**Hand-over after the customer visit: reception robot**

The customer is a start-up that runs visitor services in hotels and clinics. Their sites are signed up and the first robots have to be greeting people soon. After that they expect 60 a year.

They want a wheeled reception robot with a mirror-chrome look, a touch screen on its chest, two arms with hands for gestures, and a head that turns and nods. It greets visitors, shows menus and leads people to a room.

- **Screen:** their software is laid out for one display: 23.8 inch, used upright, glass 340 x 580 mm, 55 mm deep, VESA 100 mount. All of the touch area must lie between 450 and 1,200 mm above the floor, for wheelchair users and standing guests.
- **Size:** under 1.65 m tall with the arms down. It must pass an 800 mm doorway.
- **Mass:** 60 kg at most, because two people lift it into a van.
- **Driving:** at least 0.8 m/s on level indoor floors, over 13 mm door thresholds. It must not drive off a stair.
- **Power:** 24 V, an 8-hour day at a mean of 90 W, then recharged within 8 hours without anyone plugging it in. The dock is a separate job.
- **Hands:** each holds up to 0.2 kg.
- **Visitors:** they will pull its hands. A hand must give way at 30 N or less, powered or not, with nothing broken.
- **Stability:** it stays up when tilted 10 degrees, and when pushed at shoulder height with 13% of its weight.
- **Stop:** an emergency stop halts it within 1 m from full speed. One person can then roll it away, even with a flat battery.
- **Service:** their own technician changes the battery without opening the upper body.

The designer's answer:

**What the lobby asks of it**

Four cases set the sizes: a push at shoulder height, a 13 mm threshold, a pull on a hand, and an arm held out with 0.2 kg. I started from 48 kg; the sum of the pieces is now nearer 54 kg, or 530 N, with its centre of mass estimated 495 mm up.

**Standing up and still getting over a threshold**

Two driven wheels on fixed axles with one castor in front and one behind would be simplest. With wheels 190 mm and castors 195 mm from the middle, the tipping edges lie only 190 x 195 / 272 = 136 mm out. Such wheels also lose grip when the castors ride up a step.

I use six castors on a circle of 195 mm radius, which puts the nearest edge 154 mm out. The two 150 mm drive wheels sit between them on sprung steel arms and swing 14 mm up and 11 mm down. Each spring gives 72 N; with its leverage and the weight of arm, motor and wheel, each tyre carries about 135 N, half of the robot in all.

The arms pivot 175 mm ahead of the axle and 109 mm up, so forward thrust adds 109/175 = 0.62 of itself to the tyre load. At a friction of 0.5 the grip is T = 0.5 x (270 + 0.62T) = 196 N.

A 65 mm castor needs 1.33 times its load to climb 13 mm, which I estimate at 155 to 170 N. The motors give 8 N m each at peak: 2 x 8 / 0.075 = 213 N. At 120 rpm the robot does 0.94 m/s.

**A screen for seated and standing guests**

The screen leans back 15 degrees with its foot 510 mm up, which puts the touch area between 542 and 1,051 mm. The display bolts by its VESA holes, through 20 mm spacers, to a 3 mm aluminium back plate. Two steel brackets carry that from the shoulder beam.

The base is 550 mm across, so its edge stays 37 mm behind the screen's foot and leaves room for toes.

**A frame inside, mirrors outside**

Shells that carry the load would save a frame, but the robot could not stand with them off for service. Instead four 25 mm square steel tubes rise from a 6 mm steel chassis plate. A 69 N push at the shoulder puts about 75 N m on their feet: 75 / (2 x 0.09) = 420 N a post, or 3 MPa.

The mirror surface could be polished steel, but 1 mm of it weighs 7.8 kg/m², against 3.2 for 3 mm of ABS. At 60 a year, injection tools would also hold up the first robots. So the large shells are vacuum-formed ABS, trimmed and chrome plated. They need draft: 3 degrees on the screen housing, 5 on the base ring, 9 on the skirt. The skirt parts down the middle so that its slanted rim draws off the tool.

Arm, hand and head covers have undercuts and screw bosses. They are printed in PA12 and, all but the dark face, sprayed with mirror lacquer. Sheet parts are laser cut and folded, and round ones turned; neither needs a mould.

**Arms that can be pulled**

With the arm level, the shoulder carries the upper arm (0.59 kg at 0.10 m), forearm and hand (0.60 kg at 0.35 m) and payload (0.2 kg at 0.49 m): 0.6 + 2.1 + 1.0 = 3.7 N m.

| Axis | Needs | Rated |
|---|---|---|
| Shoulder pitch | 3.7 N m | 8 N m |
| Shoulder roll, at 60 degrees | 3.2 N m | 4.2 N m |
| Elbow | 1.5 N m | 3 N m |
| Head tilt | 0.23 N m (estimate) | 0.7 N m |

Pitch motors in line with their shafts would need 2 x (68 + 110) = 356 mm, and the beam's faces are 268 mm apart. They would also block the shafts. So each gear motor lies beside its shaft and drives it by a 3:1 toothed belt. At 8 N m the belt pulls 240 N, inside the motor's 280 N side load if it is tensioned lightly. Two 6804 bearings, 43 mm apart, carry the hollow shaft. Screw heads meet as end stops at -22 and 122 degrees.

The head pans on the same shaft and bearings, driven by a stepper: 0.55 x 3 x 0.95 = 1.6 N m holding, with little but inertia and friction against it.

Roll and elbow are bus servos held between aluminium bars. Their gears bear 9 N m and hardly drive back, so a pull would break them. Current control alone fails when the power is off. Each therefore drives through a slip clutch: two linings x 0.25 x 760 N x 17 mm = 6.5 N m. With the arm straight, that is 13 N sideways and 22 N forward on the palm.

One small servo closes four fingers, which turn together on a 3 mm shaft; crossed links curl the tips. The thumb is fixed and opposes nothing.

**Seeing edges and stopping**

A depth camera in the screen's foot sees the floor 0.6 m ahead of the front castor. Braking at 1.2 m/s² after 0.1 s takes 0.46 m. The driver's everyday ramp of 0.6 m/s² would take 0.83 m, so an edge calls the harder stop. Eight drop sensors in the base ring back it up, 38 mm or more beyond the leading wheel. Backward, or without the camera, speed is held to 0.1 m/s, which stops in 0.1² / 1.2 + 0.1 x 0.1 = 0.018 m even on the everyday ramp. At 0.15 m/s that ramp would take 34 mm and leave only 4. As the sensors may be fooled, stairs are also barred on its lidar map.

Two stop buttons in series cut the drives: one on the back and, as a visitor in front would have to reach round to it, one on the front above the glass. The motors then feed a resistor. It drags an estimated 85 N at full speed, which gives 54 x 0.94² / 85 = 0.56 m. A release switch in the rear seam opens the resistor's lead, so a dead robot rolls.

**A day's energy, low down**

The day takes 90 x 8 = 720 Wh, and a 25.2 V, 35 Ah pack holds 882. It lies on the chassis at the rear, where its 4.4 kg helps stability. Putting back 29 Ah at 6.8 A takes a little over 4 hours, through two contacts at the back or a lead.

**Leads through turning joints**

Each arm's lead runs through its shaft's 10 mm bore, with a keyed plug 9 mm across that slides down inside. In the arms the leads pass through the servos' hollow idlers. Eight looms climb the middle of the frame and hang in a foam comb, so their plugs do not carry them.

**Building and opening it**

Castors and wheel drives go on the chassis first, then tray, frame, base ring, decks and boards. The shoulder beam follows with its drives, then screen and torso. Arms and head are built on the bench and held by four screws each. Battery and skirt go on last.

For a battery change the left arm is first raised sideways, where its gears hold it; hanging, it would block the skirt. The left skirt half then comes off by eight screws and the strap by one. The pack then slides out to the left.

**Check against the brief**

- Display and touch height: met, 542 to 1,051 mm.
- Height: met, 1.45 m, about 1.46 m with the head tilted.
- Doorway: met, about 0.61 m with the arms hanging.
- Mass: met on the sum of pieces, about 54 kg; to be weighed.
- Speed: met, 0.94 m/s.
- Thresholds: forward by calculation, to be tested. Backward missed: it climbs an estimated 4 mm, so it must turn round; whether that will do is still to be asked of the customer.
- Stairs: to be tested. Forward there is 0.14 m to spare, backward 20 mm on the everyday ramp, and dark or shiny floors may fool the sensors. Without the camera, at 0.1 m/s, it may stick at a threshold. It needs 0.15 m/s, which the harder ramp stops in 0.15² / 2.4 + 0.015 = 0.024 m, so that ramp has to be set and tested there.
- Eight hours at 90 W, 24 V: met with a new pack, with 18% left. At 80% of its capacity, the usual end of life, it holds only 706 Wh, so it must be changed a little earlier. Recharge: met, about 5 hours with the slower end of the charge.
- 0.2 kg in the hand: the arm carries it. The grip is to be tested, as I estimate only 2.2 N of hold against 2.0 N. If it slips, the hand needs a stronger finger servo.
- Giving way at 30 N: met sideways with the arm straight, 13 N. Forward it is missed by calculation: the elbow slips at 22 N, but that puts 22 x 0.49 = 10.8 N m on the shoulder pitch, which has no clutch, and its belt then pulls 320 N on a motor shaft rated for 280. Missed with the elbow bent square: a sideways pull takes 6.5 / 0.195 = 33 N, and up to 55 N at full bend. A pull along the forearm passes both clutches by and goes into the belt and gearbox of the shoulder pitch. A slipped joint must be zeroed again. Each wrist needs a coupling that lets the hand come off, and its servo's lead unplug, below 30 N in any direction, since a pull along the straight arm turns no joint at all. Its force has to be worked out, to spare the belt drive yet carry 0.2 kg, and staff must click the hand back on.
- Tilt of 10 degrees: met with the arms hanging, about 13 with the lean on the wheel springs (117.5/495, from the next point), as the centre of mass may then lie 30 mm off the middle. With both arms level and loaded it isn't shown: they move the centre 2 x 3.7 / 530 = 14 mm forward and as much up, which leaves about 11.5 degrees and room for little more than 10 mm of offset. How far screen and battery shift it has to be worked out before release, and the wider castor circle must cover it.
- Push of 13% of weight: missed. Sideways it is 154/1,180 = 13.0% about the castors' swivel axes, but 11.7% with the castors swung inward. Aslant it is least: the edge between front and side castor then lies 195 x cos 26° - 16 = 159 mm out. The robot leans on its wheel springs until the far tyre, 242 mm inside that edge, has dropped its 11 mm, which takes 495 x 11 / 242 = 22.5 mm; the near tyre, still pushing up with a quarter of the weight 76 mm inside the edge, takes another 19. That leaves 117.5/1,180 = 10.0%. As it could fall on a visitor, it needs eight castors instead of six, on a wider circle that has to be worked out for every direction once the centre of mass is measured. That widens the base, moves the drop sensors out with it and takes from the 37 mm of toe room.
- Stop within 1 m: 0.56 m by calculation, to be tested. A visitor in front reaches the button above the glass, 1.15 m up.
- Rolling it away: the release frees the motors, but the drag of the gearheads is to be tested. There is no parking brake, so it stays on level floors.
- Battery change: met, with the left arm raised.
- 60 a year: every process suits it; not costed.

**Not yet safe among guests**

The model that follows still lacks the wider castor stance and the wrist couplings. Both hold up its release: no robot should greet people before they are in, and before they, the front stop button and the stair precautions are tested.

design.py (build123d, millimetres) builds the pieces and their assembly, and ends with product, the parts list, where each made piece names the folder of its shop programs. Its other words: bodies: what moves as one, the first standing still; joins: how the copies of a body hold; joints: a tree, each at 0 in the pose drawn; stops: copies that meet at the end of a range; loops: pins that close a linkage; couples: gears, screws, belts and cables; rolls: how it runs on the floor; springs: their two ends; cables: drawn only; order: each copy with the way it comes from, and how far; show: about six seconds of the product at work; along: threaded on before the wire is fixed; carries: the load of its use; yearly: how many are made in a year; spec: the ratings, loads, sizes and flows of such a product; drives: what moves each axis; tools: tool points with their payload. Part 1 of 5:

FILE: design.py
"""Chrome reception robot: a wheeled base, a chest touch screen, two gesturing arms and a pan-and-tilt head."""

import math
from contextlib import contextmanager
from functools import cache

from build123d import *


PAN, TILT = 16, 6
PITCH, ROLL, ELBOW, CURL = (38, 40), (2, 5), (8, 9), 25

# Base ring, skirt and hip
WALL, SKIRT_T, SEAM = 3, 2.8, 0.5  # vacuum-formed shells; each stops so far short of a parting
FLOAT_HOLE, WAIST_GAP = 6.5, 3  # the shells float 1.2 each way under flanged M4 screws, which takes up the scatter of forming and welding
RING_R, RING_Z0, RING_Z1, RING_DRAFT, RING_EDGE = 275, 50, 98, 5, 10
RING_HOLE_R, RING_SCALLOP_R, RING_BOLT_R, RING_BOLT_ANGLES = 232, 50, 239, (26, 64, 116, 154)  # a scallop round each castor, the bolts between them
BAND_R, BAND_Z, BAND_T = 250, 18, 3  # blue light band
BAND_BRACKET_ANGLES, BAND_BRACKET_SPAN, BAND_BRACKET_H, BAND_PLAY = (18, 72, 108, 162), 3.5, 28, 0.3  # brackets behind it, between the castors; spans are degrees to each side
BAND_TAB_SPAN, BAND_TAB_H, BAND_TAB_CORNER, RING_SLOT_W = 2.5, 5, 1.5, 4  # at each bracket a tab of the band stands in a slot of the ring
BAND_PEG_D, BAND_PEG_SPAN, BAND_PEG_DOWN, BAND_PEG_CHAMFER, BAND_EYE_D = 4, 2, 6, 0.5, 5  # the band hangs on the brackets' pegs by eyes behind the LED strip
STRIP_W, STRIP_T, STRIP_FEED = 10, 2, 38  # LED strips; the lower is fed so many degrees from the front
SKIRT_R, SKIRT_Z, SKIRT_CONE = 273, 102, 9
RIM_Z, RIM_SLOPE, RIM_FALL, RIM_EDGE, RIM_CREASE = 650, 46, 5, 9, 4  # the slanted rim: height over the centre, rise to the back, fall to each side
HIP = ((190, 400), (172, 620), (110, 890))  # radius, height
WAIST_R, WAIST_Z, WAIST_TOP = HIP[-1][0], 898, 1030  # the seam at its foot lets a skirt half slide out under the torso
SLOT_Z, SLOT_H, SLOT_SPAN = 169, 40, 83  # lidar slot, degrees to each side
SLOT_WALL_R, SLOT_WALL_Y, SLOT_WALL_SPAN, SLOT_TAPE_T = 510, -92, 29, 1
SONAR_Z, SONAR_SIDE, SONAR_PITCH, SONAR_CAN, SONAR_LONG, SONAR_HOLE = 238, 79, 26, 16, 12, 19  # the cans end flush with the skirt
STAYS = {338: (9.5, 170.5), 535: (105, 170.5), 850: (110, 160)}  # skirt screws in the spiders: height, degrees from the front
FRONT_HEM_Z, REAR_HEM_Z, HEM_TAB = 145, 183, (20, 28)  # tabs folded down from slot floor and rear deck back the band under the slot and hold the hem
FLANK_Z = 232  # the rear deck's outer tabs are folded up, out of the battery's way
HEMS = {FRONT_HEM_Z: (6, 40, 74), FLANK_Z: (118,), REAR_HEM_Z: (168,)}
HOOK_W, HOOK_H, HOOK_T, HOOK_GAP, HOOK_PLAY = 18, 16, 3, 3, 0.3  # a hook inside the band takes the place of a screw at the front seam
VENT_AT, VENT_Z, VENT_PITCH, VENT_D = 150, 247, 9, 5  # the fan's outlet and an air inlet
DOCK_W, DOCK_H, DOCK_D, DOCK_Y, DOCK_Z, DOCK_CORNER, DOCK_GAP = 110, 52, 28, 272, 130, 6, 2  # insulating block that looks through the rear hem
DOCK_FACE, DOCK_FOOT, DOCK_BOLT = 5, (21, 6), (30, 237)
CONTACT_X, CONTACT_D, CONTACT_H, CONTACT_STUD = 36, 18, 4, 18  # charging contacts for the dock's sprung plates
CHARGE_SOCKET_D, CHARGE_SOCKET_Z, BEACON, BEACON_Z = 16, -10, (20, 9, 9), 14  # GX16 socket for a charger's lead, receiver of the dock's beacon
RELEASE_TAB, RELEASE_UP, RELEASE_HOLE, RELEASE_NOTCH = (26, 38), 23, 12.2, 24  # the brake release, an M12 toggle switch, looks through the rear seam over the sonar

# Screen housing; its own y runs up the face, z out of it
LEAN, SCREEN_Y, SCREEN_Z = 15, -312, 510
HOUSING_W, HOUSING_H, HOUSING_D, HOUSING_DRAFT, HOUSING_BEVEL = 354, 712, 78, 3, 40
HOUSING_EDGE, HOUSING_CORNER = 6, 10
GLASS_W, GLASS_H, GLASS_T, GLASS_Y = 340, 580, 3, 297
ACTIVE_W, ACTIVE_H = 296, 527
DISPLAY_D, VESA = 55, 100  # VESA 100
BACK_T, BACK_W, BACK_H = 3, 354, 768  # back plate
BLOCK, BLOCK_X, BLOCK_YS = 20, 166, (40, 260, 480, 650)  # screw blocks
BRACKET_T, BRACKET_YS, BRACKET_BOLT_X = 3, (500, 610, 720), 118
BRACKET_BOLTS = ((-15, 1085), (-15, 1185))  # y, z on the shoulder beam
POD_X, POD_W, POD_H, POD_D, POD_BACK = 145, 52, 34, 38, 6  # sonar boxes under the screen
GRILLE_X, GRILLE_Y, GRILLE_HOLES, GRILLE_PITCH, GRILLE_D = 133, 642, (5, 6), 8, 4  # loudspeaker grilles over the glass
SPEAKER = (52, 70, 28)  # closed boxes behind them
PINHOLE_Y, PINHOLE_D = 600, 6  # in the middle, over the glass
FRONT_STOP_Y = 665  # the second stop button, over the pinhole
FLOOR_CAMERA, FLOOR_CAMERA_Z, FLOOR_LENSES, FLOOR_LENS_D, FLOOR_CAMERA_SCREWS = (90, 25, 25), -56, (-25, 0, 25), 14, 78  # looks down out of the housing's foot

# Torso: each face by a point (y, z) at the side, the way it looks (degrees from the back upward) and its crown
TORSO_W, TORSO_EDGE = 354, 22
TORSO_FACES = {"top": ((0, 1236), 90, 3), "nape": ((85, 1240), 52, 8), "back": ((140, 1100), 0, 8), "under": ((-125, 906), -65, 3)}
NECK_HOLE_D, SHOULDER_HOLE_D = 64, 50
SWITCH_X, SWITCH_Z, SWITCH_HOLE = 75, 1110, 22.5  # stop button and key switch in 22 mm panel holes
SWITCH_PLATE = 70  # backs the wall under each switch
TORSO_SCREWS = ((15, 1080), (85, 1080), (85, 1195))  # y, z
TORSO_PILLAR_D, TORSO_CHAMFER, TORSO_THREAD, TOMMY_D, TORSO_WASHER = 16, 0.3, 9, 4, (12, 4.3, 1.6)  # at 0.8 N m the shell bears 6 MPa on the pillar and 13 under the washer

CHASSIS_R, CHASSIS_Z, CHASSIS_T = 256, 85, 6
CASTOR_R, CASTOR_ANGLE = 195, 52  # six castors, which swivel 3 clear of the light band; the side ones so many degrees from the ends
CASTOR_PLATE, CASTOR_PLATE_T, CASTOR_HOLES, CASTOR_D, CASTOR_TRAIL = 60, 2.5, 48, 65, 16  # the screws end 0.5 inside the chassis
WHEEL_D, WHEEL_W, TRACK, WHEEL_DRAW = 150, 40, 380, 27  # lifted and with the base ring off, a wheel's screw hangs below the chassis, and the wheel draws off so far in its slot
GEARHEAD, GEARHEAD_L, GEARHEAD_PCD, GEARHEAD_PILOT, AXLE_D, AXLE_L = 80, 110, 94, 34, 10, 36
SWING_X, SWING_T, SWING_TOP, SWING_END, SWING_EYE, SWING_ROOT = 150, 6, 132, 98, 14, 16
BUMP, DROOP = 4.5, 3.5  # degrees: 14 and 11 mm at the wheel, for a 13 mm threshold
PIVOT_Y, PIVOT_Z, PIVOT_D, PIVOT_L, PIVOT_W, PIVOT_BOLTS = -175, 109, 12, 38, 44, 32  # forward thrust presses the tyre down, and lifts the body, by 0.62 of itself
BUSH_D, BUSH_L, BUSH_FLANGE, BUSH_RIM, BUSH_PRESS = 18, 12, 24, 3, 0.04  # s7 in H7
SHIM = 0.5  # under each circlip; picked from 0.1 to 1 for an end play of 0.1
SPRING_X, SPRING_Y, SPRING_D, SPRING_WIRE, SPRING_COILS, SPRING_FITTED, SPRING_FREE = 128, 80, 20, 1.8, 13, 55, 108  # 72 N: each tyre carries 135 N, the castors half of the weight
GUIDE_D, GUIDE_STOP_D, GUIDE_CAP_D, GUIDE_CAP_H = 10, 14, 24, 4
BATTERY, BATTERY_Y, PAD_T = (220, 110, 90), 157, 3
RUNNER_W, RUNNER_H, RUNNER_Y = 20, 8, 42  # the battery slides on them, 3 over the base ring's edge
TRAY_LIP, TRAY_END_W, TRAY_WINDOW, TRAY_BOLTS = 22, 40, (160, 50), (196, 36)
STRAP_W, STRAP_BOLT_X, STRAP_TONGUE, STRAP_ACCESS_D = 24, 128, 7, 12
SHEET = 2  # thin steel and aluminium parts
DRIVER, DRIVER_Y = (104, 76, 34), -150
RESISTOR, RESISTOR_AT, RESISTOR_LUGS, RESISTOR_L = (14, 28, 14), (-92, -128), ((-10, -9), (10, 9)), 49
DROP_R, DROP_WINDOW, DROP_SCREWS, DROP_SENSOR, DROP_FLANGE = 256, 7, 26, (18, 10, 12), 6  # eight, in the base ring outside the light band: one beyond each castor and each tyre
FRONT_PILLARS, REAR_PILLARS = ((85, -215), (224, -92)), ((72, 222), (208, 93))  # the battery slides out to the left between them
PILLAR_L = 75
LIDAR_Y, LIDAR_D, LIDAR_H, LIDAR_PCD = -185, 56, 36, 44

POST, POST_WALL, POST_X, POST_Y, POST_TOP = 25, 1.5, 45, 66, 1050
FOOT, FOOT_Y, FOOT_BOLTS = (180, 46, 6), 73, (-78, -12, 12, 78)
STAY_W, STAY_T, STAY_RISE = 20, 4, 18
CAP_T, DECK_T, DECK_R = 4, 3, 251
CLINCH = {5: (6.4, 8.7, 2), 6: (8.7, 11, 4)}  # self-clinching nuts: hole, body, height
LOOMS = {"24 V": (-35, -16, 5), "standby": (-22, -8, 3), "head": (-9, -14, 3), "video": (0, -32, 6), "12 V": (30, -32, 4), "usb": (30, -8, 3.5),
         "floor": (15, -24, 3.5), "sound": (-28, -32, 3)}  # up the frame: x, y, diameter
COMB, COMB_Y = (104, 52, 8), -24
COMPUTER, COMPUTER_AT = (124, 110, 40), (-134, -80)  # its sockets look back into the open bay between the decks
COMPUTER_SOCKETS = (("sound", "antenna", "lidar", "12 V"), ("base", "usb", "floor", "video", "head"))  # lower and upper row, from the robot's middle outward
SOCKET_PITCH, SOCKET_ROWS, SOCKET, PLUG_L = 22, (11, 27), (13, 6, 8), 35
CONVERTER, CONVERTER_AT = (56, 56, 28), (122, 116)
AMPLIFIER_AT, BASE_BOARD_AT, CHEST_BOARD_AT, POWER_BOARD_AT = (0, -150), (145, -90), (0, 50), (0, 153)
CONTROL_BOARD, POWER_BOARD, BOARD_T, BOARD_RIM, BOARD_CORNER, BOARD_LIFT = (110, 76), (130, 120), 1.6, 5, 3, 8
FAN, FAN_HOLES = 50, 40

# Belt drives of shoulders and neck; z runs out from the beam's face
AXIS_Y, SHOULDER_Z, SHOULDER_X, TILT_Z = 35, 1180, 258, 1340
REACH = 124  # from the beam's face to the servo's axis
BEAM_T, BEAM_BEND, BEAM_Y0, BEAM_Y1, BEAM_FOOT, BEAM_BOLT_X = 4, 5, -30, 100, 162, 152
BEARING_BORE, BEARING_D, BEARING_W, BEARING_PROUD = 20, 32, 7, 2  # 6804
HUB_D, HUB_L, HUB_PCD, HUB_BORE = 54, 48, 44, 29
SHAFT_D, SHAFT_BORE, SHAFT_COLLAR, SHAFT_HEAD, SHAFT_HEAD_Z, SHAFT_TOP, SHAFT_END = 19.99, 10, 25, 44, 40, 71, -68
JOINT_PLUG_D, JOINT_SOCKET_L, JOINT_PLUG_L, JOINT_PLUG_Z, BORE_CHAMFER = 9, 20, 25, 14, 1  # arm or head is plugged in outside the shaft; the mated pair then slides down its bore
PITCH_MIDDLE = 50  # of the shoulder's swing between its stops
KEY, KEY_L, KEY_DEPTH, KEY_Z = 6, 16, 3.5, 10  # DIN 6885
ENCODER_L = 10
BELT_PITCH, BELT_W, BIG_TEETH, SMALL_TEETH, BELT_CENTRES, BELT_Z = 5, 15, 42, 14, 63.6, 6  # HTD 5M, 275 long; it pulls 240 N at 8 N m
MOTOR_D, MOTOR_L, MOTOR_PCD, MOTOR_PILOT, STEPPER, STEPPER_L, STEPPER_HOLES = 36, 110.5, 28, 22, 42, 48, 31  # NEMA 17 stepper
MOTOR_PLATE, MOTOR_PLATE_BOLTS, TENSION = (44, 76), 62, 4
MOTOR_SHAFT_D, PINION_KEY, PINION_KEY_L, PINION_KEY_DEPTH = 8, 2, 14, 1.2  # DIN 6885; 78 MPa on its flank at 3 N m

# Knuckles of shoulder, elbow and neck; x is the axis, the servo's link lies along +z, the fork's along -z
SERVO_W, SERVO_D, SERVO_NOSE, SERVO_END, SERVO_BOSS = 34, 28.5, 14, 35, 24
ARM_SERVO_D, ARM_SERVO_NOSE = 42, 24  # the larger case of shoulder roll and elbow
SERVO_HOLES, SERVO_HOLES_Z, SERVO_SIDE_Z, HORN_X, HORN_PCD, HORN_BORE = 18, 29, 22, 22, 16, 8
BAR_T, BAR_W, CABLE_BUSH_D, ACCESS_D = 3, 24, 9, 8
SHAFT_BOLTS, SHAFT_BAR_L, BLOCK_BOLTS, BLOCK_L = (58, 74), 80, (62, 78), 24  # from the servo's axis
FORK_PLAY, LEAD_IN, FITTED_HOLE = 0.1, 0.8, 4.1  # shafts and blocks slide between their bars; the M4 screws bear in drilled holes like dowels
CABLE_HOLE_Z, COVER_SCREW_Z, STUB_SCREW_Z, STUB_SCREWS = 47, 88, 46, 13
LINING, CLUTCH_FLANGE_T, CLUTCH_PLATE, CLUTCH_CAP = (40, 28, 0.5), 1.2, (42, 1.5), (26, 2)  # slip clutch on the horn of roll and elbow
CLUTCH_NECK_D, CLUTCH_FLATS, CLUTCH_BORE, CLUTCH_HOLE, CLUTCH_PLAY, HORN_D = 20, 17, 10, 2.6, 0.1, 23
DISC_SPRING, DISC_FITTED = (40, 20.4, 1), 1.8  # DIN 2093 C, 2.3 high when free: 760 N, and two linings at a friction of 0.25 slip at 6.5 N m
COVER = 2.4  # printed walls
BARREL_R, BARREL_W, CHEEK_R, KNUCKLE_W, CHEEK_EDGE, BARREL_STEP = 32, 42, 31, 76, 7, 41
SADDLE_DROP, STEP_FLAT, STEP_BEVEL = 30, 6, 25  # saddle and step fall away from each other, which leaves 12 mm in the crook of a fully bent elbow
STUB_D, STUB_STEP, STUB_L = 64, 38, 80
UPPER_ARM, FOREARM = 195, 240
UPPER_ARM_ROWS = ((-5, 70, 58, 15), (-58, 68, 65, 18), (BARREL_STEP - UPPER_ARM, 64, 66, 20))  # z, along the axis, across it, corner
FOREARM_ROWS = ((-5, 72, 58, 15), (-60, 64, 57, 17), (-90, 61, 56, 18), (2 - FOREARM, 44, 42, 14))
FLUTE_R, FLUTE_DEPTH = 4, 1
GROOVE_W, GROOVE_DEPTH, GROOVES = 2, 0.8, {UPPER_ARM_ROWS: (-62, -134), FOREARM_ROWS: (-54, -218)}  # set off the collars at shoulder and elbow, and the cuff
TUBE_D, TUBE_WALL, WRIST_D, WRIST_L, WRIST_SCREW_Z = 16, 3, 30, 24, 14

# Hand; its origin is the wrist, the palm looks to -x
PALM_ROWS = ((0, 31, 33, 15), (-12, 31, 38, 13), (-34, 29, 70, 10), (-74, 24, 72, 7))  # z, thick, wide, corner
KNUCKLE_Z, FINGER_YS, FINGER_W, FINGER_R, FINGER_BASE, FINGER_TIPS = -84, (-27, -9.5, 9.5, 27), 14, 8, 38, (31, 37)
CHANNEL, LUG_Y0, LUG_Y1, LINK_Y, LINK_T = 6.4, -2.9, 1.1, 1.3, 1.5
PEG_R, PEG_D, PEG_L, PEG_LEAD, CURL_RANGE = 5.5, 2, 6, 45, 90  # the links turn on steel pins
PRINT_PLAY, TIP_RELIEF = 0.15, 11.3  # a side, round steel in a printed hole
TIP_PAD_D, PALM_PAD, GRIP_PAD_T = 7, 30, 1.5  # clear silicone
KNUCKLE_D, KNUCKLE_SEAT, CRANK_R, CRANK_HUB_R, CRANK_T, CRANK_Y, GRIP_Z = 3, 3.1, 6, 3.8, 3, 0.7, -56
CROSS_PIN_D, CROSS_PIN_L, CRANK_CROSS_PIN_L = 1, 12, 8  # spring pins, one in the crank and two in each finger, bear 1 N m each against the servo's 0.37
PALM_LID_X, PALM_LID_SCREWS = -6.2, ((-18, -46), (-18, -62))
THUMB_AT, THUMB_WAY, THUMB_L = (-7, 37.5, -24), (-0.35, 0.8, -0.45), 36

# Head; its origin is on the tilt axis
NECK_D, NECK_Z0, NECK_Z1, NECK_EDGE = 124, -93, -15, 14
HEAD_W, FACE_Y, CHIN_Z, BROW_Z, HEAD_CORNER, HEAD_EDGE = 200, -138, -58, 25, 28, 10
EAR_Y, EAR_Z, HEAD_BACK_R = 107, 38, 50
EAR_BEZEL, EAR_X, EAR_D, EAR_CAP_D, EAR_BOLTS, EAR_BOSS = 86, 106, 70, 50, 20, 34
FACE_Z0, FACE_Z1, FACE_WRAP = -49, 13, 22
EYE_X, EYE_Z, EYE_D, PUPIL_D = 48, -20, 44, 28
LAMP_L, LAMP_LIP, LAMP_BOARD_D = 9, 1.5, 46  # light rings
CROWN_W, CROWN_LEAN, CROWN_EDGE = 148, 10, 6
CROWN = ((-108, 20), (-99, 76), (-14, 95), (70, 106), (100, 76))  # y, z: front foot, brow, middle, top of the back, rear foot
CROWN_GROOVES, CROWN_GROOVE_R, CROWN_PANEL, CROWN_PANEL_Y = (46, 58), 2.5, (94, 128, 8), -21  # heights of the grooves across its front; its sunk top: wide, long, corner
CROWN_SCREW, MIKE_Y, MIKE_Z, MIKE_D = (30, 56), -30, 78, 64
USB_HUB, USB_HUB_Y, USB_HUB_Z = (60, 22, 8), -66, 12

FLOOR = CHASSIS_Z + CHASSIS_T  # top of the chassis plate
BEAM_X, BEAM_Z = SHOULDER_X - REACH, TILT_Z - REACH
CAP_Z = POST_TOP + CAP_T
FRONT_DECK_Z, REAR_DECK_Z = SLOT_Z + SLOT_H, FLOOR + PILLAR_L + SLOT_H
CLEAR = {2: 2.4, 2.5: 2.9, 3: 3.4, 4: 4.5, 5: 5.5, 6: 6.6}  # clearance holes
PILOT = {2.2: 1.7, 2.9: 2.3, 3.5: 2.8}  # for tapping screws
PITCHES = {2: 0.4, 2.5: 0.45, 3: 0.5, 4: 0.7, 5: 0.8, 6: 1}
UP, DOWN = (Align.CENTER, Align.CENTER, Align.MIN), (Align.CENTER, Align.CENTER, Align.MAX)
X, Y, Z = Vector(1, 0, 0), Vector(0, 1, 0), Vector(0, 0, 1)
SIDES = (1, -1)  # left, right
FLIP = Rot(180, 0, 0)


def sin(angle):
    return math.sin(math.radians(angle))


def cos(angle):
    return math.cos(math.radians(angle))


def tan(angle):
    return math.tan(math.radians(angle))


def facing(origin, normal, along=None):
    """A place whose z is normal."""
    return Location(Plane(origin, x_dir=along, z_dir=normal))


def point(place, x=0, y=0, z=0):
    return (place * Pos(x, y, z)).position


def way(place, direction=Z):
    return point(place, *direction) - place.position


def grid(across, along, x=0, y=0):
    return [(x + i * across / 2, y + j * along / 2) for i in SIDES for j in SIDES]


def ring(diameter, count=4, start=45):
    return [(diameter / 2 * cos(start + 360 * k / count), diameter / 2 * sin(start + 360 * k / count)) for k in range(count)]


def mirrored(spots):
    return [(side * x, y) for x, y in spots for side in SIDES]


def radial(angle):
    """Turns +x to so many degrees from the front, toward the robot's left."""
    return Rot(0, 0, angle - 90)


def skirt_radius(z, inset=0):
    return SKIRT_R - (z - SKIRT_Z) * tan(SKIRT_CONE) - inset / cos(SKIRT_CONE)


def hip_wall(z):
    """Radius and lean of the hip's outside."""
    arc = Edge.make_three_point_arc(*HIP)
    lean = math.degrees(math.asin((z - arc.arc_center.Y) / arc.radius))
    return arc.arc_center.X + arc.radius * cos(lean), lean


def skirt_wall(z):
    """The same of the cone below the rim, and of the hip above it."""
    return (skirt_radius(z), SKIRT_CONE) if z < RIM_Z else hip_wall(z)


def on_skirt(angle, z):
    """A place on the skirt or the hip, z square out of it."""
    radius, lean = skirt_wall(z)
    return radial(angle) * Pos(radius, 0, z) * Rot(0, 90 - lean, 0)


def level(angle, radius, z):
    """A place whose z looks out level, and whose y is up."""
    return radial(angle) * facing((radius, 0, z), X, Y)


def bend(at, thickness, angle, leg, radius=None):
    """Section of a bend and its leg. at: the sheet's underside where the bend starts, x onward; the leg folds toward z."""
    radius = radius or thickness
    centre, out, onward = Vector(0, radius + thickness), Vector(sin(angle), -cos(angle)), Vector(cos(angle), sin(angle)) * leg
    outer, inner = centre + out * (radius + thickness), centre + out * radius
    with BuildSketch(Plane(at * Rot(90, 0, 0))) as section:
        with BuildLine():
            CenterArc(centre, radius + thickness, -90, angle)
            Polyline(outer, outer + onward, inner + onward, inner)
            CenterArc(centre, radius, -90, angle)
            Line((0, thickness), (0, 0))
        make_face()
    return section.sketch


def beyond(at, thickness, angle, leg, radius=None):
    """The frame of the next, opposite bend, at the end of that leg."""
    outer = (radius or thickness) + thickness
    return at * Pos(outer * sin(angle), 0, outer * (1 - cos(angle))) * Rot(0, -angle, 0) * Pos(leg, 0, thickness) * FLIP


def lever(plane, *eyes):
    """The outline round a row of circles (x, y, radius), each joined to the next by its two tangents."""
    with BuildSketch(plane) as outline:
        for (x0, y0, r0), (x1, y1, r1) in zip(eyes, eyes[1:]):
            heading, spread = math.degrees(math.atan2(y1 - y0, x1 - x0)), math.degrees(math.acos((r0 - r1) / math.hypot(x1 - x0, y1 - y0)))
            rim = lambda x, y, r, turn: (x + r * cos(heading + turn), y + r * sin(heading + turn))
            with BuildLine():
                ThreePointArc(rim(x0, y0, r0, spread), rim(x0, y0, r0, 180), rim(x0, y0, r0, -spread))
                Line(rim(x0, y0, r0, -spread), rim(x1, y1, r1, -spread))
                ThreePointArc(rim(x1, y1, r1, -spread), rim(x1, y1, r1, 0), rim(x1, y1, r1, spread))
                Line(rim(x1, y1, r1, spread), rim(x0, y0, r0, spread))
            make_face()
    return outline.sketch


def outline(plane, *corners):
    with BuildSketch(plane) as sketch:
        with BuildLine():
            Polyline(*corners, close=True)
        make_face()
    return sketch.sketch


def lying_in(shapes, plane):
    return [s for s in shapes if all(abs(plane.to_local_coords(s @ t).Z) < 1e-4 for t in (0, 0.3, 1))]


def other_hand(shape):
    with BuildPart() as piece:
        add(shape)
        mirror(about=Plane.YZ, mode=Mode.REPLACE)
    return piece.part


SCREEN = Pos(0, SCREEN_Y, SCREEN_Z) * Rot(90 - LEAN, 0, 0)
SCREEN_BACK = Plane(SCREEN * Pos(0, 0, -HOUSING_D))


# ---------------------------------------------------------------- Vacuum-formed shells


@cache
def ring_form(inset=0, past=0):
    """The base ring as a solid pan; inset gives its inside, past runs on beyond the trimmed edge."""
    radius = lambda z: RING_R - (RING_Z1 - z) * tan(RING_DRAFT) - inset / cos(RING_DRAFT)
    bottom, top = RING_Z0 + inset, RING_Z1 + past
    with BuildPart() as form:
        revolve(outline(Plane.XZ, (0, bottom), (radius(bottom), bottom), (radius(top), top), (0, top)), Axis.Z)
        fillet(form.edges().filter_by(GeomType.CIRCLE).sort_by(Axis.Z)[0], RING_EDGE - inset)
    return form.part


STRIP_WAY, STRIP_WAY_D = radial(STRIP_FEED) * Pos(BAND_R + STRIP_T + 1.5, 0), 6
CASTORS = [(0, -CASTOR_R), (0, CASTOR_R), *grid(2 * CASTOR_R * sin(CASTOR_ANGLE), 2 * CASTOR_R * cos(CASTOR_ANGLE))]
RING_BOLTS = mirrored([(RING_BOLT_R * sin(angle), -RING_BOLT_R * cos(angle)) for angle in RING_BOLT_ANGLES])
BAND_HOLDS = [side * angle for angle in BAND_BRACKET_ANGLES for side in SIDES]
BAND_BRACKETS = [radial(angle) * Pos(RING_BOLT_R, 0) for angle in BAND_HOLDS]
DROP_ANGLES = [half + angle for half in (0, 180) for angle in (CASTOR_ANGLE, 90, 180 - CASTOR_ANGLE, 180)]
DROPS, DROP_HOLES = [radial(angle) * Pos(DROP_R, 0) * Rot(0, 0, 90) for angle in DROP_ANGLES], mirrored([(DROP_SCREWS / 2, 0)])
RING_HOLES = [  # place, diameter
    *[(Pos(*spot), CLEAR[4]) for spot in RING_BOLTS],
    *[(drop, DROP_WINDOW) for drop in DROPS],
    *[(drop * Pos(*spot), CLEAR[3]) for drop in DROPS for spot in DROP_HOLES],
    *[(bracket, CLEAR[3]) for bracket in BAND_BRACKETS],
    (STRIP_WAY, STRIP_WAY_D),
]


def ring_opening():
    with BuildSketch() as opening:
        Circle(RING_HOLE_R)
        with Locations(*CASTORS):
            Circle(RING_SCALLOP_R)
    return opening.sketch


def ring_slots(*angles):
    with BuildSketch() as slots:
        for angle in angles:
            with BuildLine(mode=Mode.PRIVATE):
                middle = CenterArc((0, 0), BAND_R - BAND_T / 2, angle - 90 - BAND_TAB_SPAN, 2 * BAND_TAB_SPAN)
            SlotArc(middle, RING_SLOT_W)
    return slots.sketch


def make_base_ring():
    with BuildPart() as piece:
        add(ring_form())
        add(ring_form(WALL, 5), mode=Mode.SUBTRACT)
        extrude(ring_opening(), RING_Z1, mode=Mode.SUBTRACT)
        extrude(ring_slots(*BAND_HOLDS), RING_Z1, Z, mode=Mode.SUBTRACT)
        for diameter in {d for _, d in RING_HOLES}:
            with Locations(*[place for place, d in RING_HOLES if d == diameter]):
                Hole(diameter / 2)
    return piece.part


@cache
def skirt_form(inset=0, past=0):
    """Skirt, slanted rim and hip of the left side as one solid."""
    bottom, top = SKIRT_Z - past, WAIST_TOP + past
    rim = Plane((0, 0, RIM_Z), z_dir=(tan(RIM_FALL), -sin(RIM_SLOPE), cos(RIM_SLOPE))).offset(-inset)
    flat = Plane(SCREEN_BACK.origin, z_dir=SCREEN_BACK.z_dir + X * tan(2)).offset(-1.5 - inset)
    seam = Plane(radial(-90) * Rot(90, 0, 0))  # lies in the half that is cut away
    *flank, (_, crease) = HIP
    with BuildPart() as hip:
        with BuildSketch(seam):
            with BuildLine():
                arc = ThreePointArc(*[(r - inset / cos(hip_wall(z)[1]), z) for r, z in flank], (WAIST_R - inset, crease - inset * tan(hip_wall(crease)[1] / 2)))
                Polyline(arc @ 1, (WAIST_R - inset, top), (0, top), (0, HIP[0][1]), arc @ 0)
            make_face()
        revolve(axis=Axis.Z)
        split(bisect_by=flat, keep=Keep.BOTTOM)  # clears the screen's back plate
    with BuildPart() as form:
        revolve(outline(seam, (0, bottom), (skirt_radius(bottom, inset), bottom), (skirt_radius(top, inset), top), (0, top)), Axis.Z)
        split(bisect_by=rim, keep=Keep.BOTTOM)
        fillet(form.edges().filter_by(GeomType.ELLIPSE), RIM_EDGE - inset)
        add(hip.part)
        fillet(min(lying_in(form.edges(), rim), key=lambda edge: edge.length), RIM_CREASE + inset)
    return form.part


SLOT_VIEW = level(SLOT_SPAN / 2, 0, SLOT_Z + SLOT_H / 2)
SLOT_END = skirt_radius(SLOT_Z + SLOT_H / 2) * sin(SLOT_SPAN / 2)
HEM_SAG = HEM_TAB[0] ** 2 / (8 * DECK_R) + 0.02  # of the skirt over a flat tab
VENT_HOLES = [(0, 0), *ring(2 * VENT_PITCH, 6, 0), *ring(4 * VENT_PITCH, 12, 0)]
SKIRT_SCREWS = [(angle, z) for z, angles in (STAYS | HEMS).items() for angle in angles if z != FRONT_HEM_Z]
SKIRT_HOLES = [  # place, diameter
    *[(level(SONAR_SIDE, skirt_radius(SONAR_Z), SONAR_Z) * Pos(side * SONAR_PITCH / 2, 0), SONAR_HOLE) for side in SIDES],
    *[(on_skirt(angle, z), FLOAT_HOLE) for angle, z in SKIRT_SCREWS],
    *[(on_skirt(VENT_AT, VENT_Z) * Pos(*spot), VENT_D) for spot in VENT_HOLES],
]
SONAR_NOTCH = (SONAR_Z, SONAR_PITCH + SONAR_HOLE, SONAR_HOLE, SONAR_HOLE / 2 - 0.5)  # height, wide, high, corner
DOCK_NOTCH = (DOCK_Z - DOCK_H / 2, DOCK_W + 2 * DOCK_GAP, 2 * (DOCK_H + DOCK_GAP), DOCK_CORNER + DOCK_GAP)
SONAR_TAB, VENT_TAB = (54, 40, skirt_radius(SONAR_Z) - SONAR_LONG - DECK_T), (66, 70, 227)  # wide, high, radius at the start of the bend
RELEASE_BEND = radial(180) * facing((SONAR_TAB[2] + 2 * DECK_T, 0, REAR_DECK_Z + 2 * DECK_T + SONAR_TAB[1]), -X, Z)  # the rear sonar's tab runs on, leaning with the skirt
RELEASE = beyond(RELEASE_BEND, DECK_T, SKIRT_CONE, RELEASE_UP)  # on its inner face, z looking out
SEAM_NOTCHES = {0: [SONAR_NOTCH], 180: [(RELEASE.position.Z + 1, RELEASE_NOTCH, RELEASE_NOTCH, RELEASE_NOTCH / 2 - 0.5), SONAR_NOTCH, DOCK_NOTCH]}  # open to the seam, so that each half slides on past what looks out


@cache
def make_left_skirt():
    """Parted from its twin down the middle, so that the rim draws off the tool"""
    with BuildPart() as piece:
        add(skirt_form())
        add(skirt_form(SKIRT_T, 5), mode=Mode.SUBTRACT)
        split(bisect_by=Plane.YZ.offset(SEAM))
        split(bisect_by=Plane.XY.offset(WAIST_Z - WAIST_GAP / 2), keep=Keep.BOTTOM)
        with BuildSketch(Plane(SLOT_VIEW)):
            with Locations((-SLOT_H, 0)):
                SlotOverall(2 * (SLOT_END + SLOT_H), SLOT_H)
        extrude(amount=RING_R, mode=Mode.SUBTRACT)
        for angle, notches in SEAM_NOTCHES.items():
            for z, *size in notches:
                with BuildSketch(Plane(level(angle, 0, z))):
                    RectangleRounded(*size)
                extrude(amount=RING_R, mode=Mode.SUBTRACT)
        for diameter in {d for _, d in SKIRT_HOLES}:
            with Locations(*[place for place, d in SKIRT_HOLES if d == diameter]):
                Cylinder(diameter / 2, 6 * WALL, mode=Mode.SUBTRACT)
    return piece.part


def make_right_skirt():
    return other_hand(make_left_skirt())


def make_band_hook():
    """Glued inside the band; as the skirt slides home, its tapered tongue passes behind the front tab of the slot floor. z looks out of the skirt at the tab's middle."""
    radius, start = skirt_radius(FRONT_HEM_Z) / cos(SKIRT_CONE), HEM_TAB[0] / 2 + HOOK_GAP
    behind = -SKIRT_T - HEM_SAG - DECK_T - HOOK_PLAY
    back, end = behind - HOOK_T - 1, start + HOOK_W
    with BuildPart() as piece:
        extrude(outline(Plane.YZ, (0, back), (end, back), (end, 0), (start, 0), (start, behind), (HEM_TAB[0] / 2, behind), (0, behind - 2)), HOOK_H / 2, both=True)
        with Locations(facing((0, 0, -radius), X)):
            Cylinder(radius - SKIRT_T, HOOK_H, mode=Mode.INTERSECT)
    return piece.part


def torso_face(name):
    (y, z), look, crown = TORSO_FACES[name]
    return Plane((TORSO_W / 2, y, z), z_dir=(tan(crown), cos(look), sin(look)))


@cache
def torso_form(inset=0):
    """The left half of the torso as a solid, in the screen's coordinates, running on past both trimmed edges."""
    with BuildPart() as form:
        with Locations((-40, 0, SHOULDER_Z)):
            Box(TORSO_W / 2 + 40 - inset, 1000, 1000, align=(Align.MIN, Align.CENTER, Align.CENTER))
        for name in TORSO_FACES:
            split(bisect_by=torso_face(name).offset(-inset), keep=Keep.BOTTOM)
        front = SCREEN_BACK.offset(40)
        split(bisect_by=front, keep=Keep.BOTTOM)
        trimmed = lying_in(form.edges(), front) + lying_in(form.edges(), Plane.YZ.offset(-40))
        fillet([edge for edge in form.edges() if edge not in trimmed], TORSO_EDGE - inset)
    return SCREEN.inverse() * form.part


SWITCH_Y = TORSO_FACES["back"][0][0] + (TORSO_W / 2 - SWITCH_X) * tan(TORSO_FACES["back"][2])
SWITCHES = [facing((side * SWITCH_X, SWITCH_Y, SWITCH_Z), (side * tan(TORSO_FACES["back"][2]), 1, 0)) for side in SIDES]
TORSO_HOLES = [(SWITCHES[0], SWITCH_HOLE), *[(facing((TORSO_W / 2, y, z), X), FLOAT_HOLE) for y, z in TORSO_SCREWS]]
WAIST_HOLE_R = WAIST_R + 0.1


@cache
def make_left_torso():
    inward = SCREEN.inverse()
    with BuildPart() as piece:
        add(torso_form())
        split(bisect_by=Plane.YZ.offset(SEAM))
        split(bisect_by=Plane.XY.offset(-HOUSING_D - SEAM), keep=Keep.BOTTOM)
        add(torso_form(WALL), mode=Mode.SUBTRACT)
        with Locations(inward * Pos(0, 0, CAP_Z)):
            Cylinder(WAIST_HOLE_R, 200, align=DOWN, mode=Mode.SUBTRACT)
        with Locations(inward * Pos(0, AXIS_Y, BEAM_Z)):
            Cylinder(NECK_HOLE_D / 2, 50, align=UP, mode=Mode.SUBTRACT)
        for place, diameter in [(facing((TORSO_W / 2, AXIS_Y, SHOULDER_Z), X), SHOULDER_HOLE_D), *TORSO_HOLES]:
            with Locations(inward * place):
                Cylinder(diameter / 2, 4 * WALL, mode=Mode.SUBTRACT)
    return piece.part


def make_right_torso():
    return other_hand(make_left_torso())


def make_switch_plate():
    with BuildPart() as piece:
        with BuildSketch():
            RectangleRounded(SWITCH_PLATE, SWITCH_PLATE, 10)
        extrude(amount=SHEET)
        Hole(SWITCH_HOLE / 2)
    return piece.part


TORSO_PILLAR_L = TORSO_W / 2 - WALL - BEAM_X


def make_torso_pillar():
    """A wide seat for the shell. It is tightened onto its stud in the beam with a tommy bar."""
    with BuildPart() as piece:
        Cylinder(TORSO_PILLAR_D / 2, TORSO_PILLAR_L, align=UP)
        chamfer(piece.edges().filter_by(GeomType.CIRCLE), TORSO_CHAMFER)
        with Locations(FLIP, Pos(0, 0, TORSO_PILLAR_L)):
            add(blind_thread(4, TORSO_THREAD), mode=Mode.SUBTRACT)
        with Locations(facing((0, 0, TORSO_PILLAR_L / 2), X)):
            Cylinder(TOMMY_D / 2, 2 * TORSO_PILLAR_D, mode=Mode.SUBTRACT)
    return piece.part


@cache
def housing_form(inset=0, past=0):
    """The screen housing as a solid: drafted sides, a bevelled top."""
    front = Plane.XY.offset(-inset)
    back = Plane.XY.offset(-HOUSING_D - past)
    walls = [((side * HOUSING_W / 2, 0, 0), (side, 0, tan(HOUSING_DRAFT))) for side in SIDES]
    walls += [((0, 0, 0), (0, -1, tan(HOUSING_DRAFT))), ((0, HOUSING_H, 0), (0, cos(HOUSING_BEVEL), sin(HOUSING_BEVEL)))]
    with BuildPart() as form:
        with BuildSketch(back):
            Rectangle(2 * HOUSING_W, 3 * HOUSING_H)
        extrude(amount=HOUSING_D + past - inset)
        for origin, normal in walls:
            split(bisect_by=Plane(origin, z_dir=normal).offset(-inset), keep=Keep.BOTTOM)
        corners = lambda: ShapeList(e for e in form.edges() if abs((e @ 0 - e @ 1).Z) > HOUSING_D / 2).sort_by(Axis.Y)
        fillet(corners()[-2:], TORSO_EDGE - inset)
        fillet(corners()[:2], HOUSING_CORNER - inset)
        fillet(lying_in(form.edges(), front), HOUSING_EDGE - inset)
    return form.part


WINDOW = (GLASS_W + 1, GLASS_H + 1, 4)  # wide, high, corner
POD_SCREWS, POD_MIDDLE, POD_CABLE_D = 38, -POD_BACK - POD_D / 2, 10
on_foot = lambda x, z: Pos(x, z * tan(HOUSING_DRAFT), z) * Rot(-90 - HOUSING_DRAFT, 0, 0)  # the housing's lower wall: z into it, y to the back
PODS, FLOOR_CAMERA_AT = [on_foot(side * POD_X, POD_MIDDLE) for side in SIDES], on_foot(0, FLOOR_CAMERA_Z)
FLOOR_CAMERA_HOLES = mirrored([(FLOOR_CAMERA_SCREWS / 2, 0)])
GRILLES = [Pos(side * GRILLE_X, GRILLE_Y) * FLIP for side in SIDES]
FRONT_STOP = SCREEN * Pos(0, FRONT_STOP_Y)
HOUSING_HOLES = [  # place, diameter
    *[(pod * Pos(x, 6), d) for pod in PODS for x, d in ((POD_SCREWS / 2, CLEAR[3]), (-POD_SCREWS / 2, CLEAR[3]), (0, POD_CABLE_D))],
    *[(FLOOR_CAMERA_AT * Pos(x, 0), FLOOR_LENS_D) for x in FLOOR_LENSES],
    *[(FLOOR_CAMERA_AT * Pos(*spot), CLEAR[3]) for spot in FLOOR_CAMERA_HOLES],
    *[(grille * spot, GRILLE_D) for grille in GRILLES for spot in GridLocations(GRILLE_PITCH, GRILLE_PITCH, *GRILLE_HOLES)],
    (Pos(0, PINHOLE_Y) * FLIP, PINHOLE_D),
    (Pos(0, FRONT_STOP_Y), SWITCH_HOLE),
]


def make_screen_housing():
    with BuildPart() as piece:
        add(housing_form())
        add(housing_form(WALL, 5), mode=Mode.SUBTRACT)
        with BuildSketch():
            with Locations((0, GLASS_Y)):
                RectangleRounded(*WINDOW)
        extrude(amount=-2 * WALL, mode=Mode.SUBTRACT)
        for diameter in {d for _, d in HOUSING_HOLES}:
            with Locations(*[place for place, d in HOUSING_HOLES if d == diameter]):
                Cylinder(diameter / 2, 4 * WALL, mode=Mode.SUBTRACT)
    return piece.part


POD_SONAR = Pos(0, COVER - POD_D / 2, -POD_H / 2) * Rot(90, 0, 0)  # the box's front wall, inside


def make_sonar_box():
    """Hangs under the screen, open at the back."""
    with BuildPart() as piece:
        Box(POD_W, POD_D, POD_H, align=DOWN)
        fillet(piece.edges().filter_by(Axis.Y).group_by(Axis.Z)[0], 3)
        with Locations((0, COVER, -POD_H / 2 - 2)):
            Box(POD_W - 2 * COVER, POD_D, POD_H - 2 * COVER - 4, mode=Mode.SUBTRACT)
        with Locations(*[POD_SONAR * Pos(side * SONAR_PITCH / 2, -2) for side in SIDES]):
            Cylinder(SONAR_CAN / 2 + 0.15, 3 * COVER, mode=Mode.SUBTRACT)
        with Locations(*[(side * POD_SCREWS / 2, 6) for side in SIDES]):
            Hole(PILOT[2.9] / 2, 8)
        with Locations((0, 6)):
            Hole(POD_CABLE_D / 2, 8)
    return piece.part


# ---------------------------------------------------------------- Arm covers


def limb_section(z, wide, deep, corner, inset, fluted=False):
    with BuildSketch(Plane.XY.offset(z)) as section:
        RectangleRounded(wide - 2 * inset, deep - 2 * inset, corner - inset)
        if fluted:  # two flutes down each face
            flat_x, flat_y, out = wide / 2 - corner - 3, deep / 2 - corner - 3, FLUTE_R - FLUTE_DEPTH
            with Locations(*grid(2 * flat_x, deep + 2 * out), *grid(wide + 2 * out, 2 * flat_y)):
                Circle(FLUTE_R, mode=Mode.SUBTRACT)
    return section.sketch


@cache
def limb_form(rows, inset=0):
    """A limb with the two round cheeks of its fork; between them a saddle clears the barrel of the link above."""
    with BuildPart() as form:
        Cylinder(CHEEK_R - inset, KNUCKLE_W - 2 * inset, rotation=(0, 90, 0))
        fillet(form.edges().filter_by(GeomType.CIRCLE), CHEEK_EDGE - inset)
        *upper, (end, *last) = rows
        loft([limb_section(*row, inset, not inset) for row in (*upper, (end + inset, *last))], ruled=True)
        if rows is UPPER_ARM_ROWS:
            split(bisect_by=Plane((STEP_FLAT, 0, end), z_dir=(-sin(STEP_BEVEL), 0, cos(STEP_BEVEL))).offset(inset))
        low, flat = -BARREL_R - 2 - inset, 8 - inset / 3
        extrude(outline(Plane.YZ, (-44, low - SADDLE_DROP - inset / 3), (-flat, low), (flat, low), (44, low - SADDLE_DROP - inset / 3), (44, 44), (-44, 44)), HORN_X - 0.3 * bool(inset), both=True, mode=Mode.SUBTRACT)
    return form.part


def limb_groove(rows, z):
    """The outline of what a groove round the limb takes away."""
    upper, lower = next(pair for pair in zip(rows, rows[1:]) if pair[1][0] < z)
    wide, deep, corner = [a + (b - a) * (z - upper[0]) / (lower[0] - upper[0]) for a, b in zip(upper[1:], lower[1:])]
    with BuildSketch(Plane.XY.offset(z)) as groove:
        Circle(KNUCKLE_W)
        RectangleRounded(wide - 2 * GROOVE_DEPTH, deep - 2 * GROOVE_DEPTH, corner - GROOVE_DEPTH, mode=Mode.SUBTRACT)
    return groove.sketch


@cache
def fork_cover(rows):
    """The half of such a limb on +x, hollow, with the boss that is screwed to the fork bar."""
    with BuildPart() as cover:
        add(limb_form(rows))
        split(bisect_by=Plane.YZ)
        add(limb_form(rows, COVER), mode=Mode.SUBTRACT)
        for z in GROOVES[rows]:
            extrude(limb_groove(rows, z), GROOVE_W / 2, both=True, mode=Mode.SUBTRACT)
        with Locations((0, 0, -BARREL_R - 8)):  # lets the fork bar by
            Box(2 * HORN_X + 1, BAR_W + 1, 16, mode=Mode.SUBTRACT)
        with Locations(facing((HORN_X + BAR_T, 0, -COVER_SCREW_Z), X)):
            Cylinder(5, 5 if rows is FOREARM_ROWS else 8, align=UP)
            Cylinder(CLEAR[3] / 2, 20, mode=Mode.SUBTRACT)
            with Locations((0, 0, 3)):
                Cylinder(3.2, 20, align=UP, mode=Mode.SUBTRACT)
    return cover.part


def barrel(plane, reach, half, inset=0):
    """Outline of the band round a servo: round at the axis, running to the link's full section."""
    return lever(plane, (0, 0, BARREL_R - inset), (0, reach, half - inset))


ELBOW_AT = Pos(0, 0, -UPPER_ARM) * Rot(0, 0, 90)


def make_upper_arm_cover():
    elbow = Plane(ELBOW_AT * Location(Plane.YZ))
    step = BARREL_STEP - UPPER_ARM + COVER / 2
    with BuildPart() as band:
        extrude(barrel(elbow, BARREL_STEP + 2, 29), BARREL_W / 2, both=True)
        under_step = (0, step), (STEP_FLAT, step), (STEP_FLAT + 40, step + 40 * tan(STEP_BEVEL)), (STEP_FLAT + 40, step - 100), (0, step - 100)
        extrude(outline(Plane.XZ, *under_step), BARREL_W, both=True, mode=Mode.INTERSECT)
    with BuildPart() as piece:
        add(fork_cover(UPPER_ARM_ROWS))
        add(band.part)
        extrude(barrel(elbow, BARREL_STEP + 2, 29, COVER), BARREL_W / 2 + 0.5, both=True, mode=Mode.SUBTRACT)
        with Locations(facing((ARM_SERVO_D / 2, 0, SERVO_SIDE_Z - UPPER_ARM), X)):  # boss on the elbow servo
            Cylinder(5, 8.3, align=UP)
            Cylinder(CLEAR[3] / 2, 20, mode=Mode.SUBTRACT)
            with Locations((0, 0, 3)):
                Cylinder(3.2, 20, align=UP, mode=Mode.SUBTRACT)
    return piece.part

def make_forearm_cover():
    with BuildPart() as piece:
        add(fork_cover(FOREARM_ROWS))
        with Locations(facing((WRIST_D / 2 - 1, 0, WRIST_SCREW_Z - FOREARM), X)):  # boss on the wrist's flat
            Cylinder(5, 7.5, align=UP)
            Cylinder(CLEAR[3] / 2, 20, mode=Mode.SUBTRACT)
            with Locations((0, 0, 3)):
                Cylinder(3.2, 20, align=UP, mode=Mode.SUBTRACT)
        with Locations((0, 0, -FOREARM)):
            Cylinder(WRIST_D / 2 + 0.3, 12, mode=Mode.SUBTRACT)
    return piece.part


BAR_X = SERVO_W / 2 + BAR_T  # outer face of a servo's bar
STUB_SEATS = [facing((BAR_X, side * STUB_SCREWS / 2, STUB_SCREW_Z), X) for side in SIDES]
SHAFT_SEATS = [facing((BAR_X, 0, z), X) for z in SHAFT_BOLTS]


def make_shoulder_cover():
    with BuildPart() as piece:
        extrude(barrel(Plane.YZ, STUB_STEP + 2, 23), BARREL_W / 2)
        with Locations((0, 0, STUB_STEP)):
            Cylinder(STUB_D / 2, STUB_L - STUB_STEP, align=UP)
        fillet(piece.edges().filter_by(GeomType.CIRCLE).filter_by(lambda e: abs(e.radius - STUB_D / 2) < 0.01 and abs(e.center().Z - STUB_STEP) < 0.01), 0.8)
        with Locations((0, 0, STUB_STEP + COVER)):
            Cylinder(STUB_D / 2 - COVER, STUB_L, align=UP, mode=Mode.SUBTRACT)
        extrude(barrel(Plane.YZ, STUB_STEP + 2, 23, COVER), BARREL_W / 2 + 0.5, both=True, mode=Mode.SUBTRACT)
        split(bisect_by=Plane.YZ)
        with Locations(*STUB_SEATS):
            Cylinder(4.6, 9.5, align=UP)
            Cylinder(CLEAR[3] / 2, 20, mode=Mode.SUBTRACT)
            with Locations((0, 0, 3)):
                Cylinder(3.2, 20, align=UP, mode=Mode.SUBTRACT)
        with Locations(*SHAFT_SEATS):  # the whole arm comes off by the screws under these
            Cylinder(ACCESS_D / 2, STUB_D, align=UP, mode=Mode.SUBTRACT)
        with Locations((0, 0, STUB_L - 16)):  # groove of the collar next to the torso
            Torus(STUB_D / 2 + 0.6, 1.5, mode=Mode.SUBTRACT)
    return piece.part


# ---------------------------------------------------------------- Hand


def peg(side, lead=PEG_LEAD):
    """Where a link's eye lies, seen from its joint with the finger straight: side 1 on the back of the hand."""
    return Vector(side * PEG_R * cos(lead), 0, PEG_R * sin(lead))


def across(y):
    """The plane of the fingers at y, for sketches in x and z that are extruded toward -y."""
    return Plane.XZ.offset(-y)


@cache
def palm_form():
    with BuildPart() as form:
        loft([limb_section(*row, 0) for row in PALM_ROWS], ruled=True)
    return form.part


def thumb_place(side):
    return facing((THUMB_AT[0], side * THUMB_AT[1], THUMB_AT[2]), (THUMB_WAY[0], side * THUMB_WAY[1], THUMB_WAY[2]), Vector(THUMB_WAY[0], side * THUMB_WAY[1], THUMB_WAY[2]).cross(Y * side + X).normalized())


LID_Z0, LID_Z1 = -71, -33
PEG_SEAT = PEG_D + 0.1  # drilled out after printing
HORN_Y = CRANK_Y + LINK_T + 1  # middle of the horn's arm, next to the push link
GRIP_SERVO = facing((0, HORN_Y + 13.1, GRIP_Z), -Y, -Z)  # under its ears
FINGER_CHEEKS = [side * (FINGER_W + CHANNEL) / 4 for side in SIDES]


def make_palm(thumb_side):
    with BuildPart() as piece:
        add(palm_form())
        Cylinder(WRIST_D / 2, WRIST_L, align=UP)
        chamfer(piece.edges().filter_by(GeomType.CIRCLE).sort_by(Axis.Z)[-1], 1)
        with Locations(*[(side * (WRIST_D / 2 + 1), 0, WRIST_SCREW_Z + 5) for side in SIDES]):
            Box(4, WRIST_D, WRIST_L, mode=Mode.SUBTRACT)
        with Locations(thumb_place(thumb_side)):  # ball of the thumb
            Cylinder(10, 24, align=DOWN)
            Cylinder(4.1, 7, align=DOWN, mode=Mode.SUBTRACT)
        for y in FINGER_YS:  # a lug for each finger
            extrude(lever(across(y + LUG_Y1), (0, KNUCKLE_Z, FINGER_R - 0.3), (0, KNUCKLE_Z + 6, FINGER_R - 0.3)), LUG_Y1 - LUG_Y0)
        with Locations(*[(0, y, PALM_ROWS[-1][0] - 1) for y in FINGER_YS]):
            with Locations((0, (LUG_Y0 + LUG_Y1) / 2)):
                Box(2 * FINGER_R - 0.6, LUG_Y1 - LUG_Y0, 8)
        with Locations(facing((0, 0, KNUCKLE_Z), Y)):
            Cylinder(KNUCKLE_D / 2 + PRINT_PLAY, 100, mode=Mode.SUBTRACT)
        with Locations(facing(peg(-1) + Z * KNUCKLE_Z, Y)):
            Cylinder(PEG_SEAT / 2, 100, mode=Mode.SUBTRACT)
        with Locations((PALM_LID_X, 0, (LID_Z0 + LID_Z1) / 2)):  # seat of the lid
            Box(20, 100, LID_Z1 - LID_Z0, align=(Align.MAX, Align.CENTER, Align.CENTER), mode=Mode.SUBTRACT)
        with Locations(GRIP_SERVO):  # nest of the finger servo and its ears
            with Locations((-5.3, 0, -2.5)):
                Box(23.2, 12.4, 27.2, mode=Mode.SUBTRACT)
            with Locations((-5.3, 0, 1.25)):
                Box(32.7, 12.4, 2.9, mode=Mode.SUBTRACT)
        with Locations((-5, HORN_Y, GRIP_Z - 8)):  # room for horn and link
            Box(29, 6, 34, mode=Mode.SUBTRACT)
        with Locations((0, 0, WRIST_L)):
            Hole(TUBE_D / 2 + 0.1, WRIST_L - 2)
            Hole(5, WRIST_L - GRIP_Z - 8)  # cable way
        with Locations((-1.2, 4, GRIP_Z + 11)):
            Box(10, 14, 18, mode=Mode.SUBTRACT)
        with Locations(facing((0, 0, WRIST_SCREW_Z), X)):
            Cylinder(CLEAR[3] / 2, 2 * WRIST_D, mode=Mode.SUBTRACT)
        with Locations(*[facing((PALM_LID_X, y, z), -X) for y, z in PALM_LID_SCREWS]):
            Hole(PILOT[2.2] / 2, 8)
    return piece.part


def make_left_palm():
    return make_palm(-1)


def make_right_palm():
    return make_palm(1)


def make_palm_lid():
    with BuildPart() as piece:
        add(palm_form())
        with Locations((PALM_LID_X, 0, (LID_Z0 + LID_Z1) / 2)):
            Box(20, 100, LID_Z1 - LID_Z0 - 0.4, align=(Align.MAX, Align.CENTER, Align.CENTER), mode=Mode.INTERSECT)
        with Locations((PALM_LID_X, HORN_Y, GRIP_Z - 8)):
            Box(6, 6, 34, mode=Mode.SUBTRACT)
        with Locations(*[facing((PALM_LID_X - 3, y, z), -X) for y, z in PALM_LID_SCREWS]):
            Cylinder(1.25, 10, mode=Mode.SUBTRACT)
            Cylinder(2.4, 10, align=UP, mode=Mode.SUBTRACT)
    return piece.part


def make_finger_base():
    with BuildPart() as piece:
        extrude(lever(Plane.XZ, (0, 0, FINGER_R), (0, -FINGER_BASE, FINGER_R - 0.5)), FINGER_W / 2, both=True)
        fillet(piece.edges().filter_by(lambda e: abs(abs(e.center().Y) - FINGER_W / 2) < 0.01), 2.5)
        back = ((10, 10), (10, -10), (4.8, -12), (4.8, 12 - FINGER_BASE), (10, 10 - FINGER_BASE), (10, -10 - FINGER_BASE))
        extrude(outline(Plane.XZ, (-10, 10), *back, (-10, -10 - FINGER_BASE)), CHANNEL / 2, both=True, mode=Mode.SUBTRACT)
        Cylinder(KNUCKLE_SEAT / 2, 2 * FINGER_W, rotation=(90, 0, 0), mode=Mode.SUBTRACT)
        with Locations(*[facing((0, y, 0), X) for y in FINGER_CHEEKS]):  # for the spring pins
            Cylinder(CROSS_PIN_D / 2, 3 * FINGER_R, mode=Mode.SUBTRACT)
        with Locations(facing((0, 0, -FINGER_BASE), Y)):
            Cylinder(PEG_SEAT / 2, 2 * FINGER_W, mode=Mode.SUBTRACT)
    return piece.part


def tip_eyes(length):
    """Pivot, last joint and end of a finger's tip: x, z, radius."""
    return (0, 0, FINGER_R - 0.5), (0, -0.6 * length, 6.8), (-3.5, 4.5 - length, 5.5)


def tip_pad_place(length):
    _, (x0, z0, r0), (x1, z1, r1) = tip_eyes(length)
    look = math.atan2(z1 - z0, x1 - x0) - math.acos((r0 - r1) / math.hypot(x1 - x0, z1 - z0))
    normal = Vector(math.cos(look), 0, math.sin(look))
    return facing((Vector(x0 + x1, 0, z0 + z1) + normal * (r0 + r1)) / 2, normal)


def palm_pad_place():
    (z0, thick0, *_), (z1, thick1, *_) = PALM_ROWS[-2:]
    return facing((-(thick0 + thick1) / 4, 6, (z0 + z1) / 2), (z1 - z0, 0, (thick1 - thick0) / 2), Y)


def make_finger_tip(length):
    """The two outer joints of a finger in one piece, slightly bent."""
    with BuildPart() as piece:
        extrude(lever(Plane.XZ, *tip_eyes(length)), FINGER_W / 2 - 0.3, both=True)
        fillet(piece.edges().filter_by(lambda e: abs(abs(e.center().Y) - FINGER_W / 2 + 0.3) < 0.01), 2.5)
        for y, toward in ((LUG_Y1, Y), (LUG_Y0, -Y)):  # leaves the tongue
            with Locations(facing((0, y, 0), toward)):
                Cylinder(TIP_RELIEF, FINGER_W, align=UP, mode=Mode.SUBTRACT)
        with Locations(facing(peg(1), Y)):
            Cylinder(PEG_SEAT / 2, 2 * FINGER_W, mode=Mode.SUBTRACT)
        Cylinder(1.15, 2 * FINGER_W, rotation=(90, 0, 0), mode=Mode.SUBTRACT)
        with Locations((7.3, 0, tip_eyes(length)[1][1])):  # crease of the last joint
            Cylinder(1.2, 2 * FINGER_W, rotation=(90, 0, 0), mode=Mode.SUBTRACT)
    return piece.part


def make_short_finger_tip():
    return make_finger_tip(FINGER_TIPS[0])


def make_long_finger_tip():
    return make_finger_tip(FINGER_TIPS[1])


def make_thumb():
    with BuildPart() as piece:
        extrude(lever(Plane.XZ, (0, 4, 9), (0, THUMB_L / 2, 8), (0.01, THUMB_L, 6)), FINGER_W / 2 + 0.5, both=True)
        fillet(piece.edges().filter_by(lambda e: abs(abs(e.center().Y) - FINGER_W / 2 - 0.5) < 0.01), 3.5)
        split(bisect_by=Plane.XY)
        with Locations(facing((0, 0, THUMB_L / 2), Y)):  # knuckle
            Cylinder(5, FINGER_W + 2.5)
        with Locations(*[(side * 8.4, 0, THUMB_L / 2) for side in SIDES]):
            Cylinder(1.3, 2 * FINGER_W, rotation=(90, 0, 0), mode=Mode.SUBTRACT)
        Cylinder(4, 6, align=DOWN)
    return piece.part


# ---------------------------------------------------------------- Neck and head


def make_neck_collar():
    with BuildPart() as piece:
        for inset, mode in ((0, Mode.ADD), (COVER, Mode.SUBTRACT)):
            with BuildSketch(Plane.XZ) as section:
                with Locations((0, NECK_Z0 - inset)):
                    Rectangle(NECK_D / 2 - inset, NECK_Z1 - NECK_Z0, align=(Align.MIN, Align.MIN))
                fillet(section.vertices().group_by(Axis.X)[-1].sort_by(Axis.Y)[-1], NECK_EDGE - inset)
            revolve(axis=Axis.Z, mode=mode)
        Hole(NECK_D / 2 - NECK_EDGE - 8)
        split(bisect_by=Plane.YZ)
        with Locations(*[FLIP * seat for seat in STUB_SEATS]):
            Cylinder(4.8, NECK_D / 2 - BAR_X - 1.5, align=UP)
            Cylinder(CLEAR[3] / 2, 20, mode=Mode.SUBTRACT)
            with Locations((0, 0, 3)):
                Cylinder(3.2, NECK_D, align=UP, mode=Mode.SUBTRACT)
        with Locations(*[FLIP * seat for seat in SHAFT_SEATS]):  # the whole head comes off by the screws under these
            Cylinder(ACCESS_D / 2, NECK_D, align=UP, mode=Mode.SUBTRACT)
    return piece.part
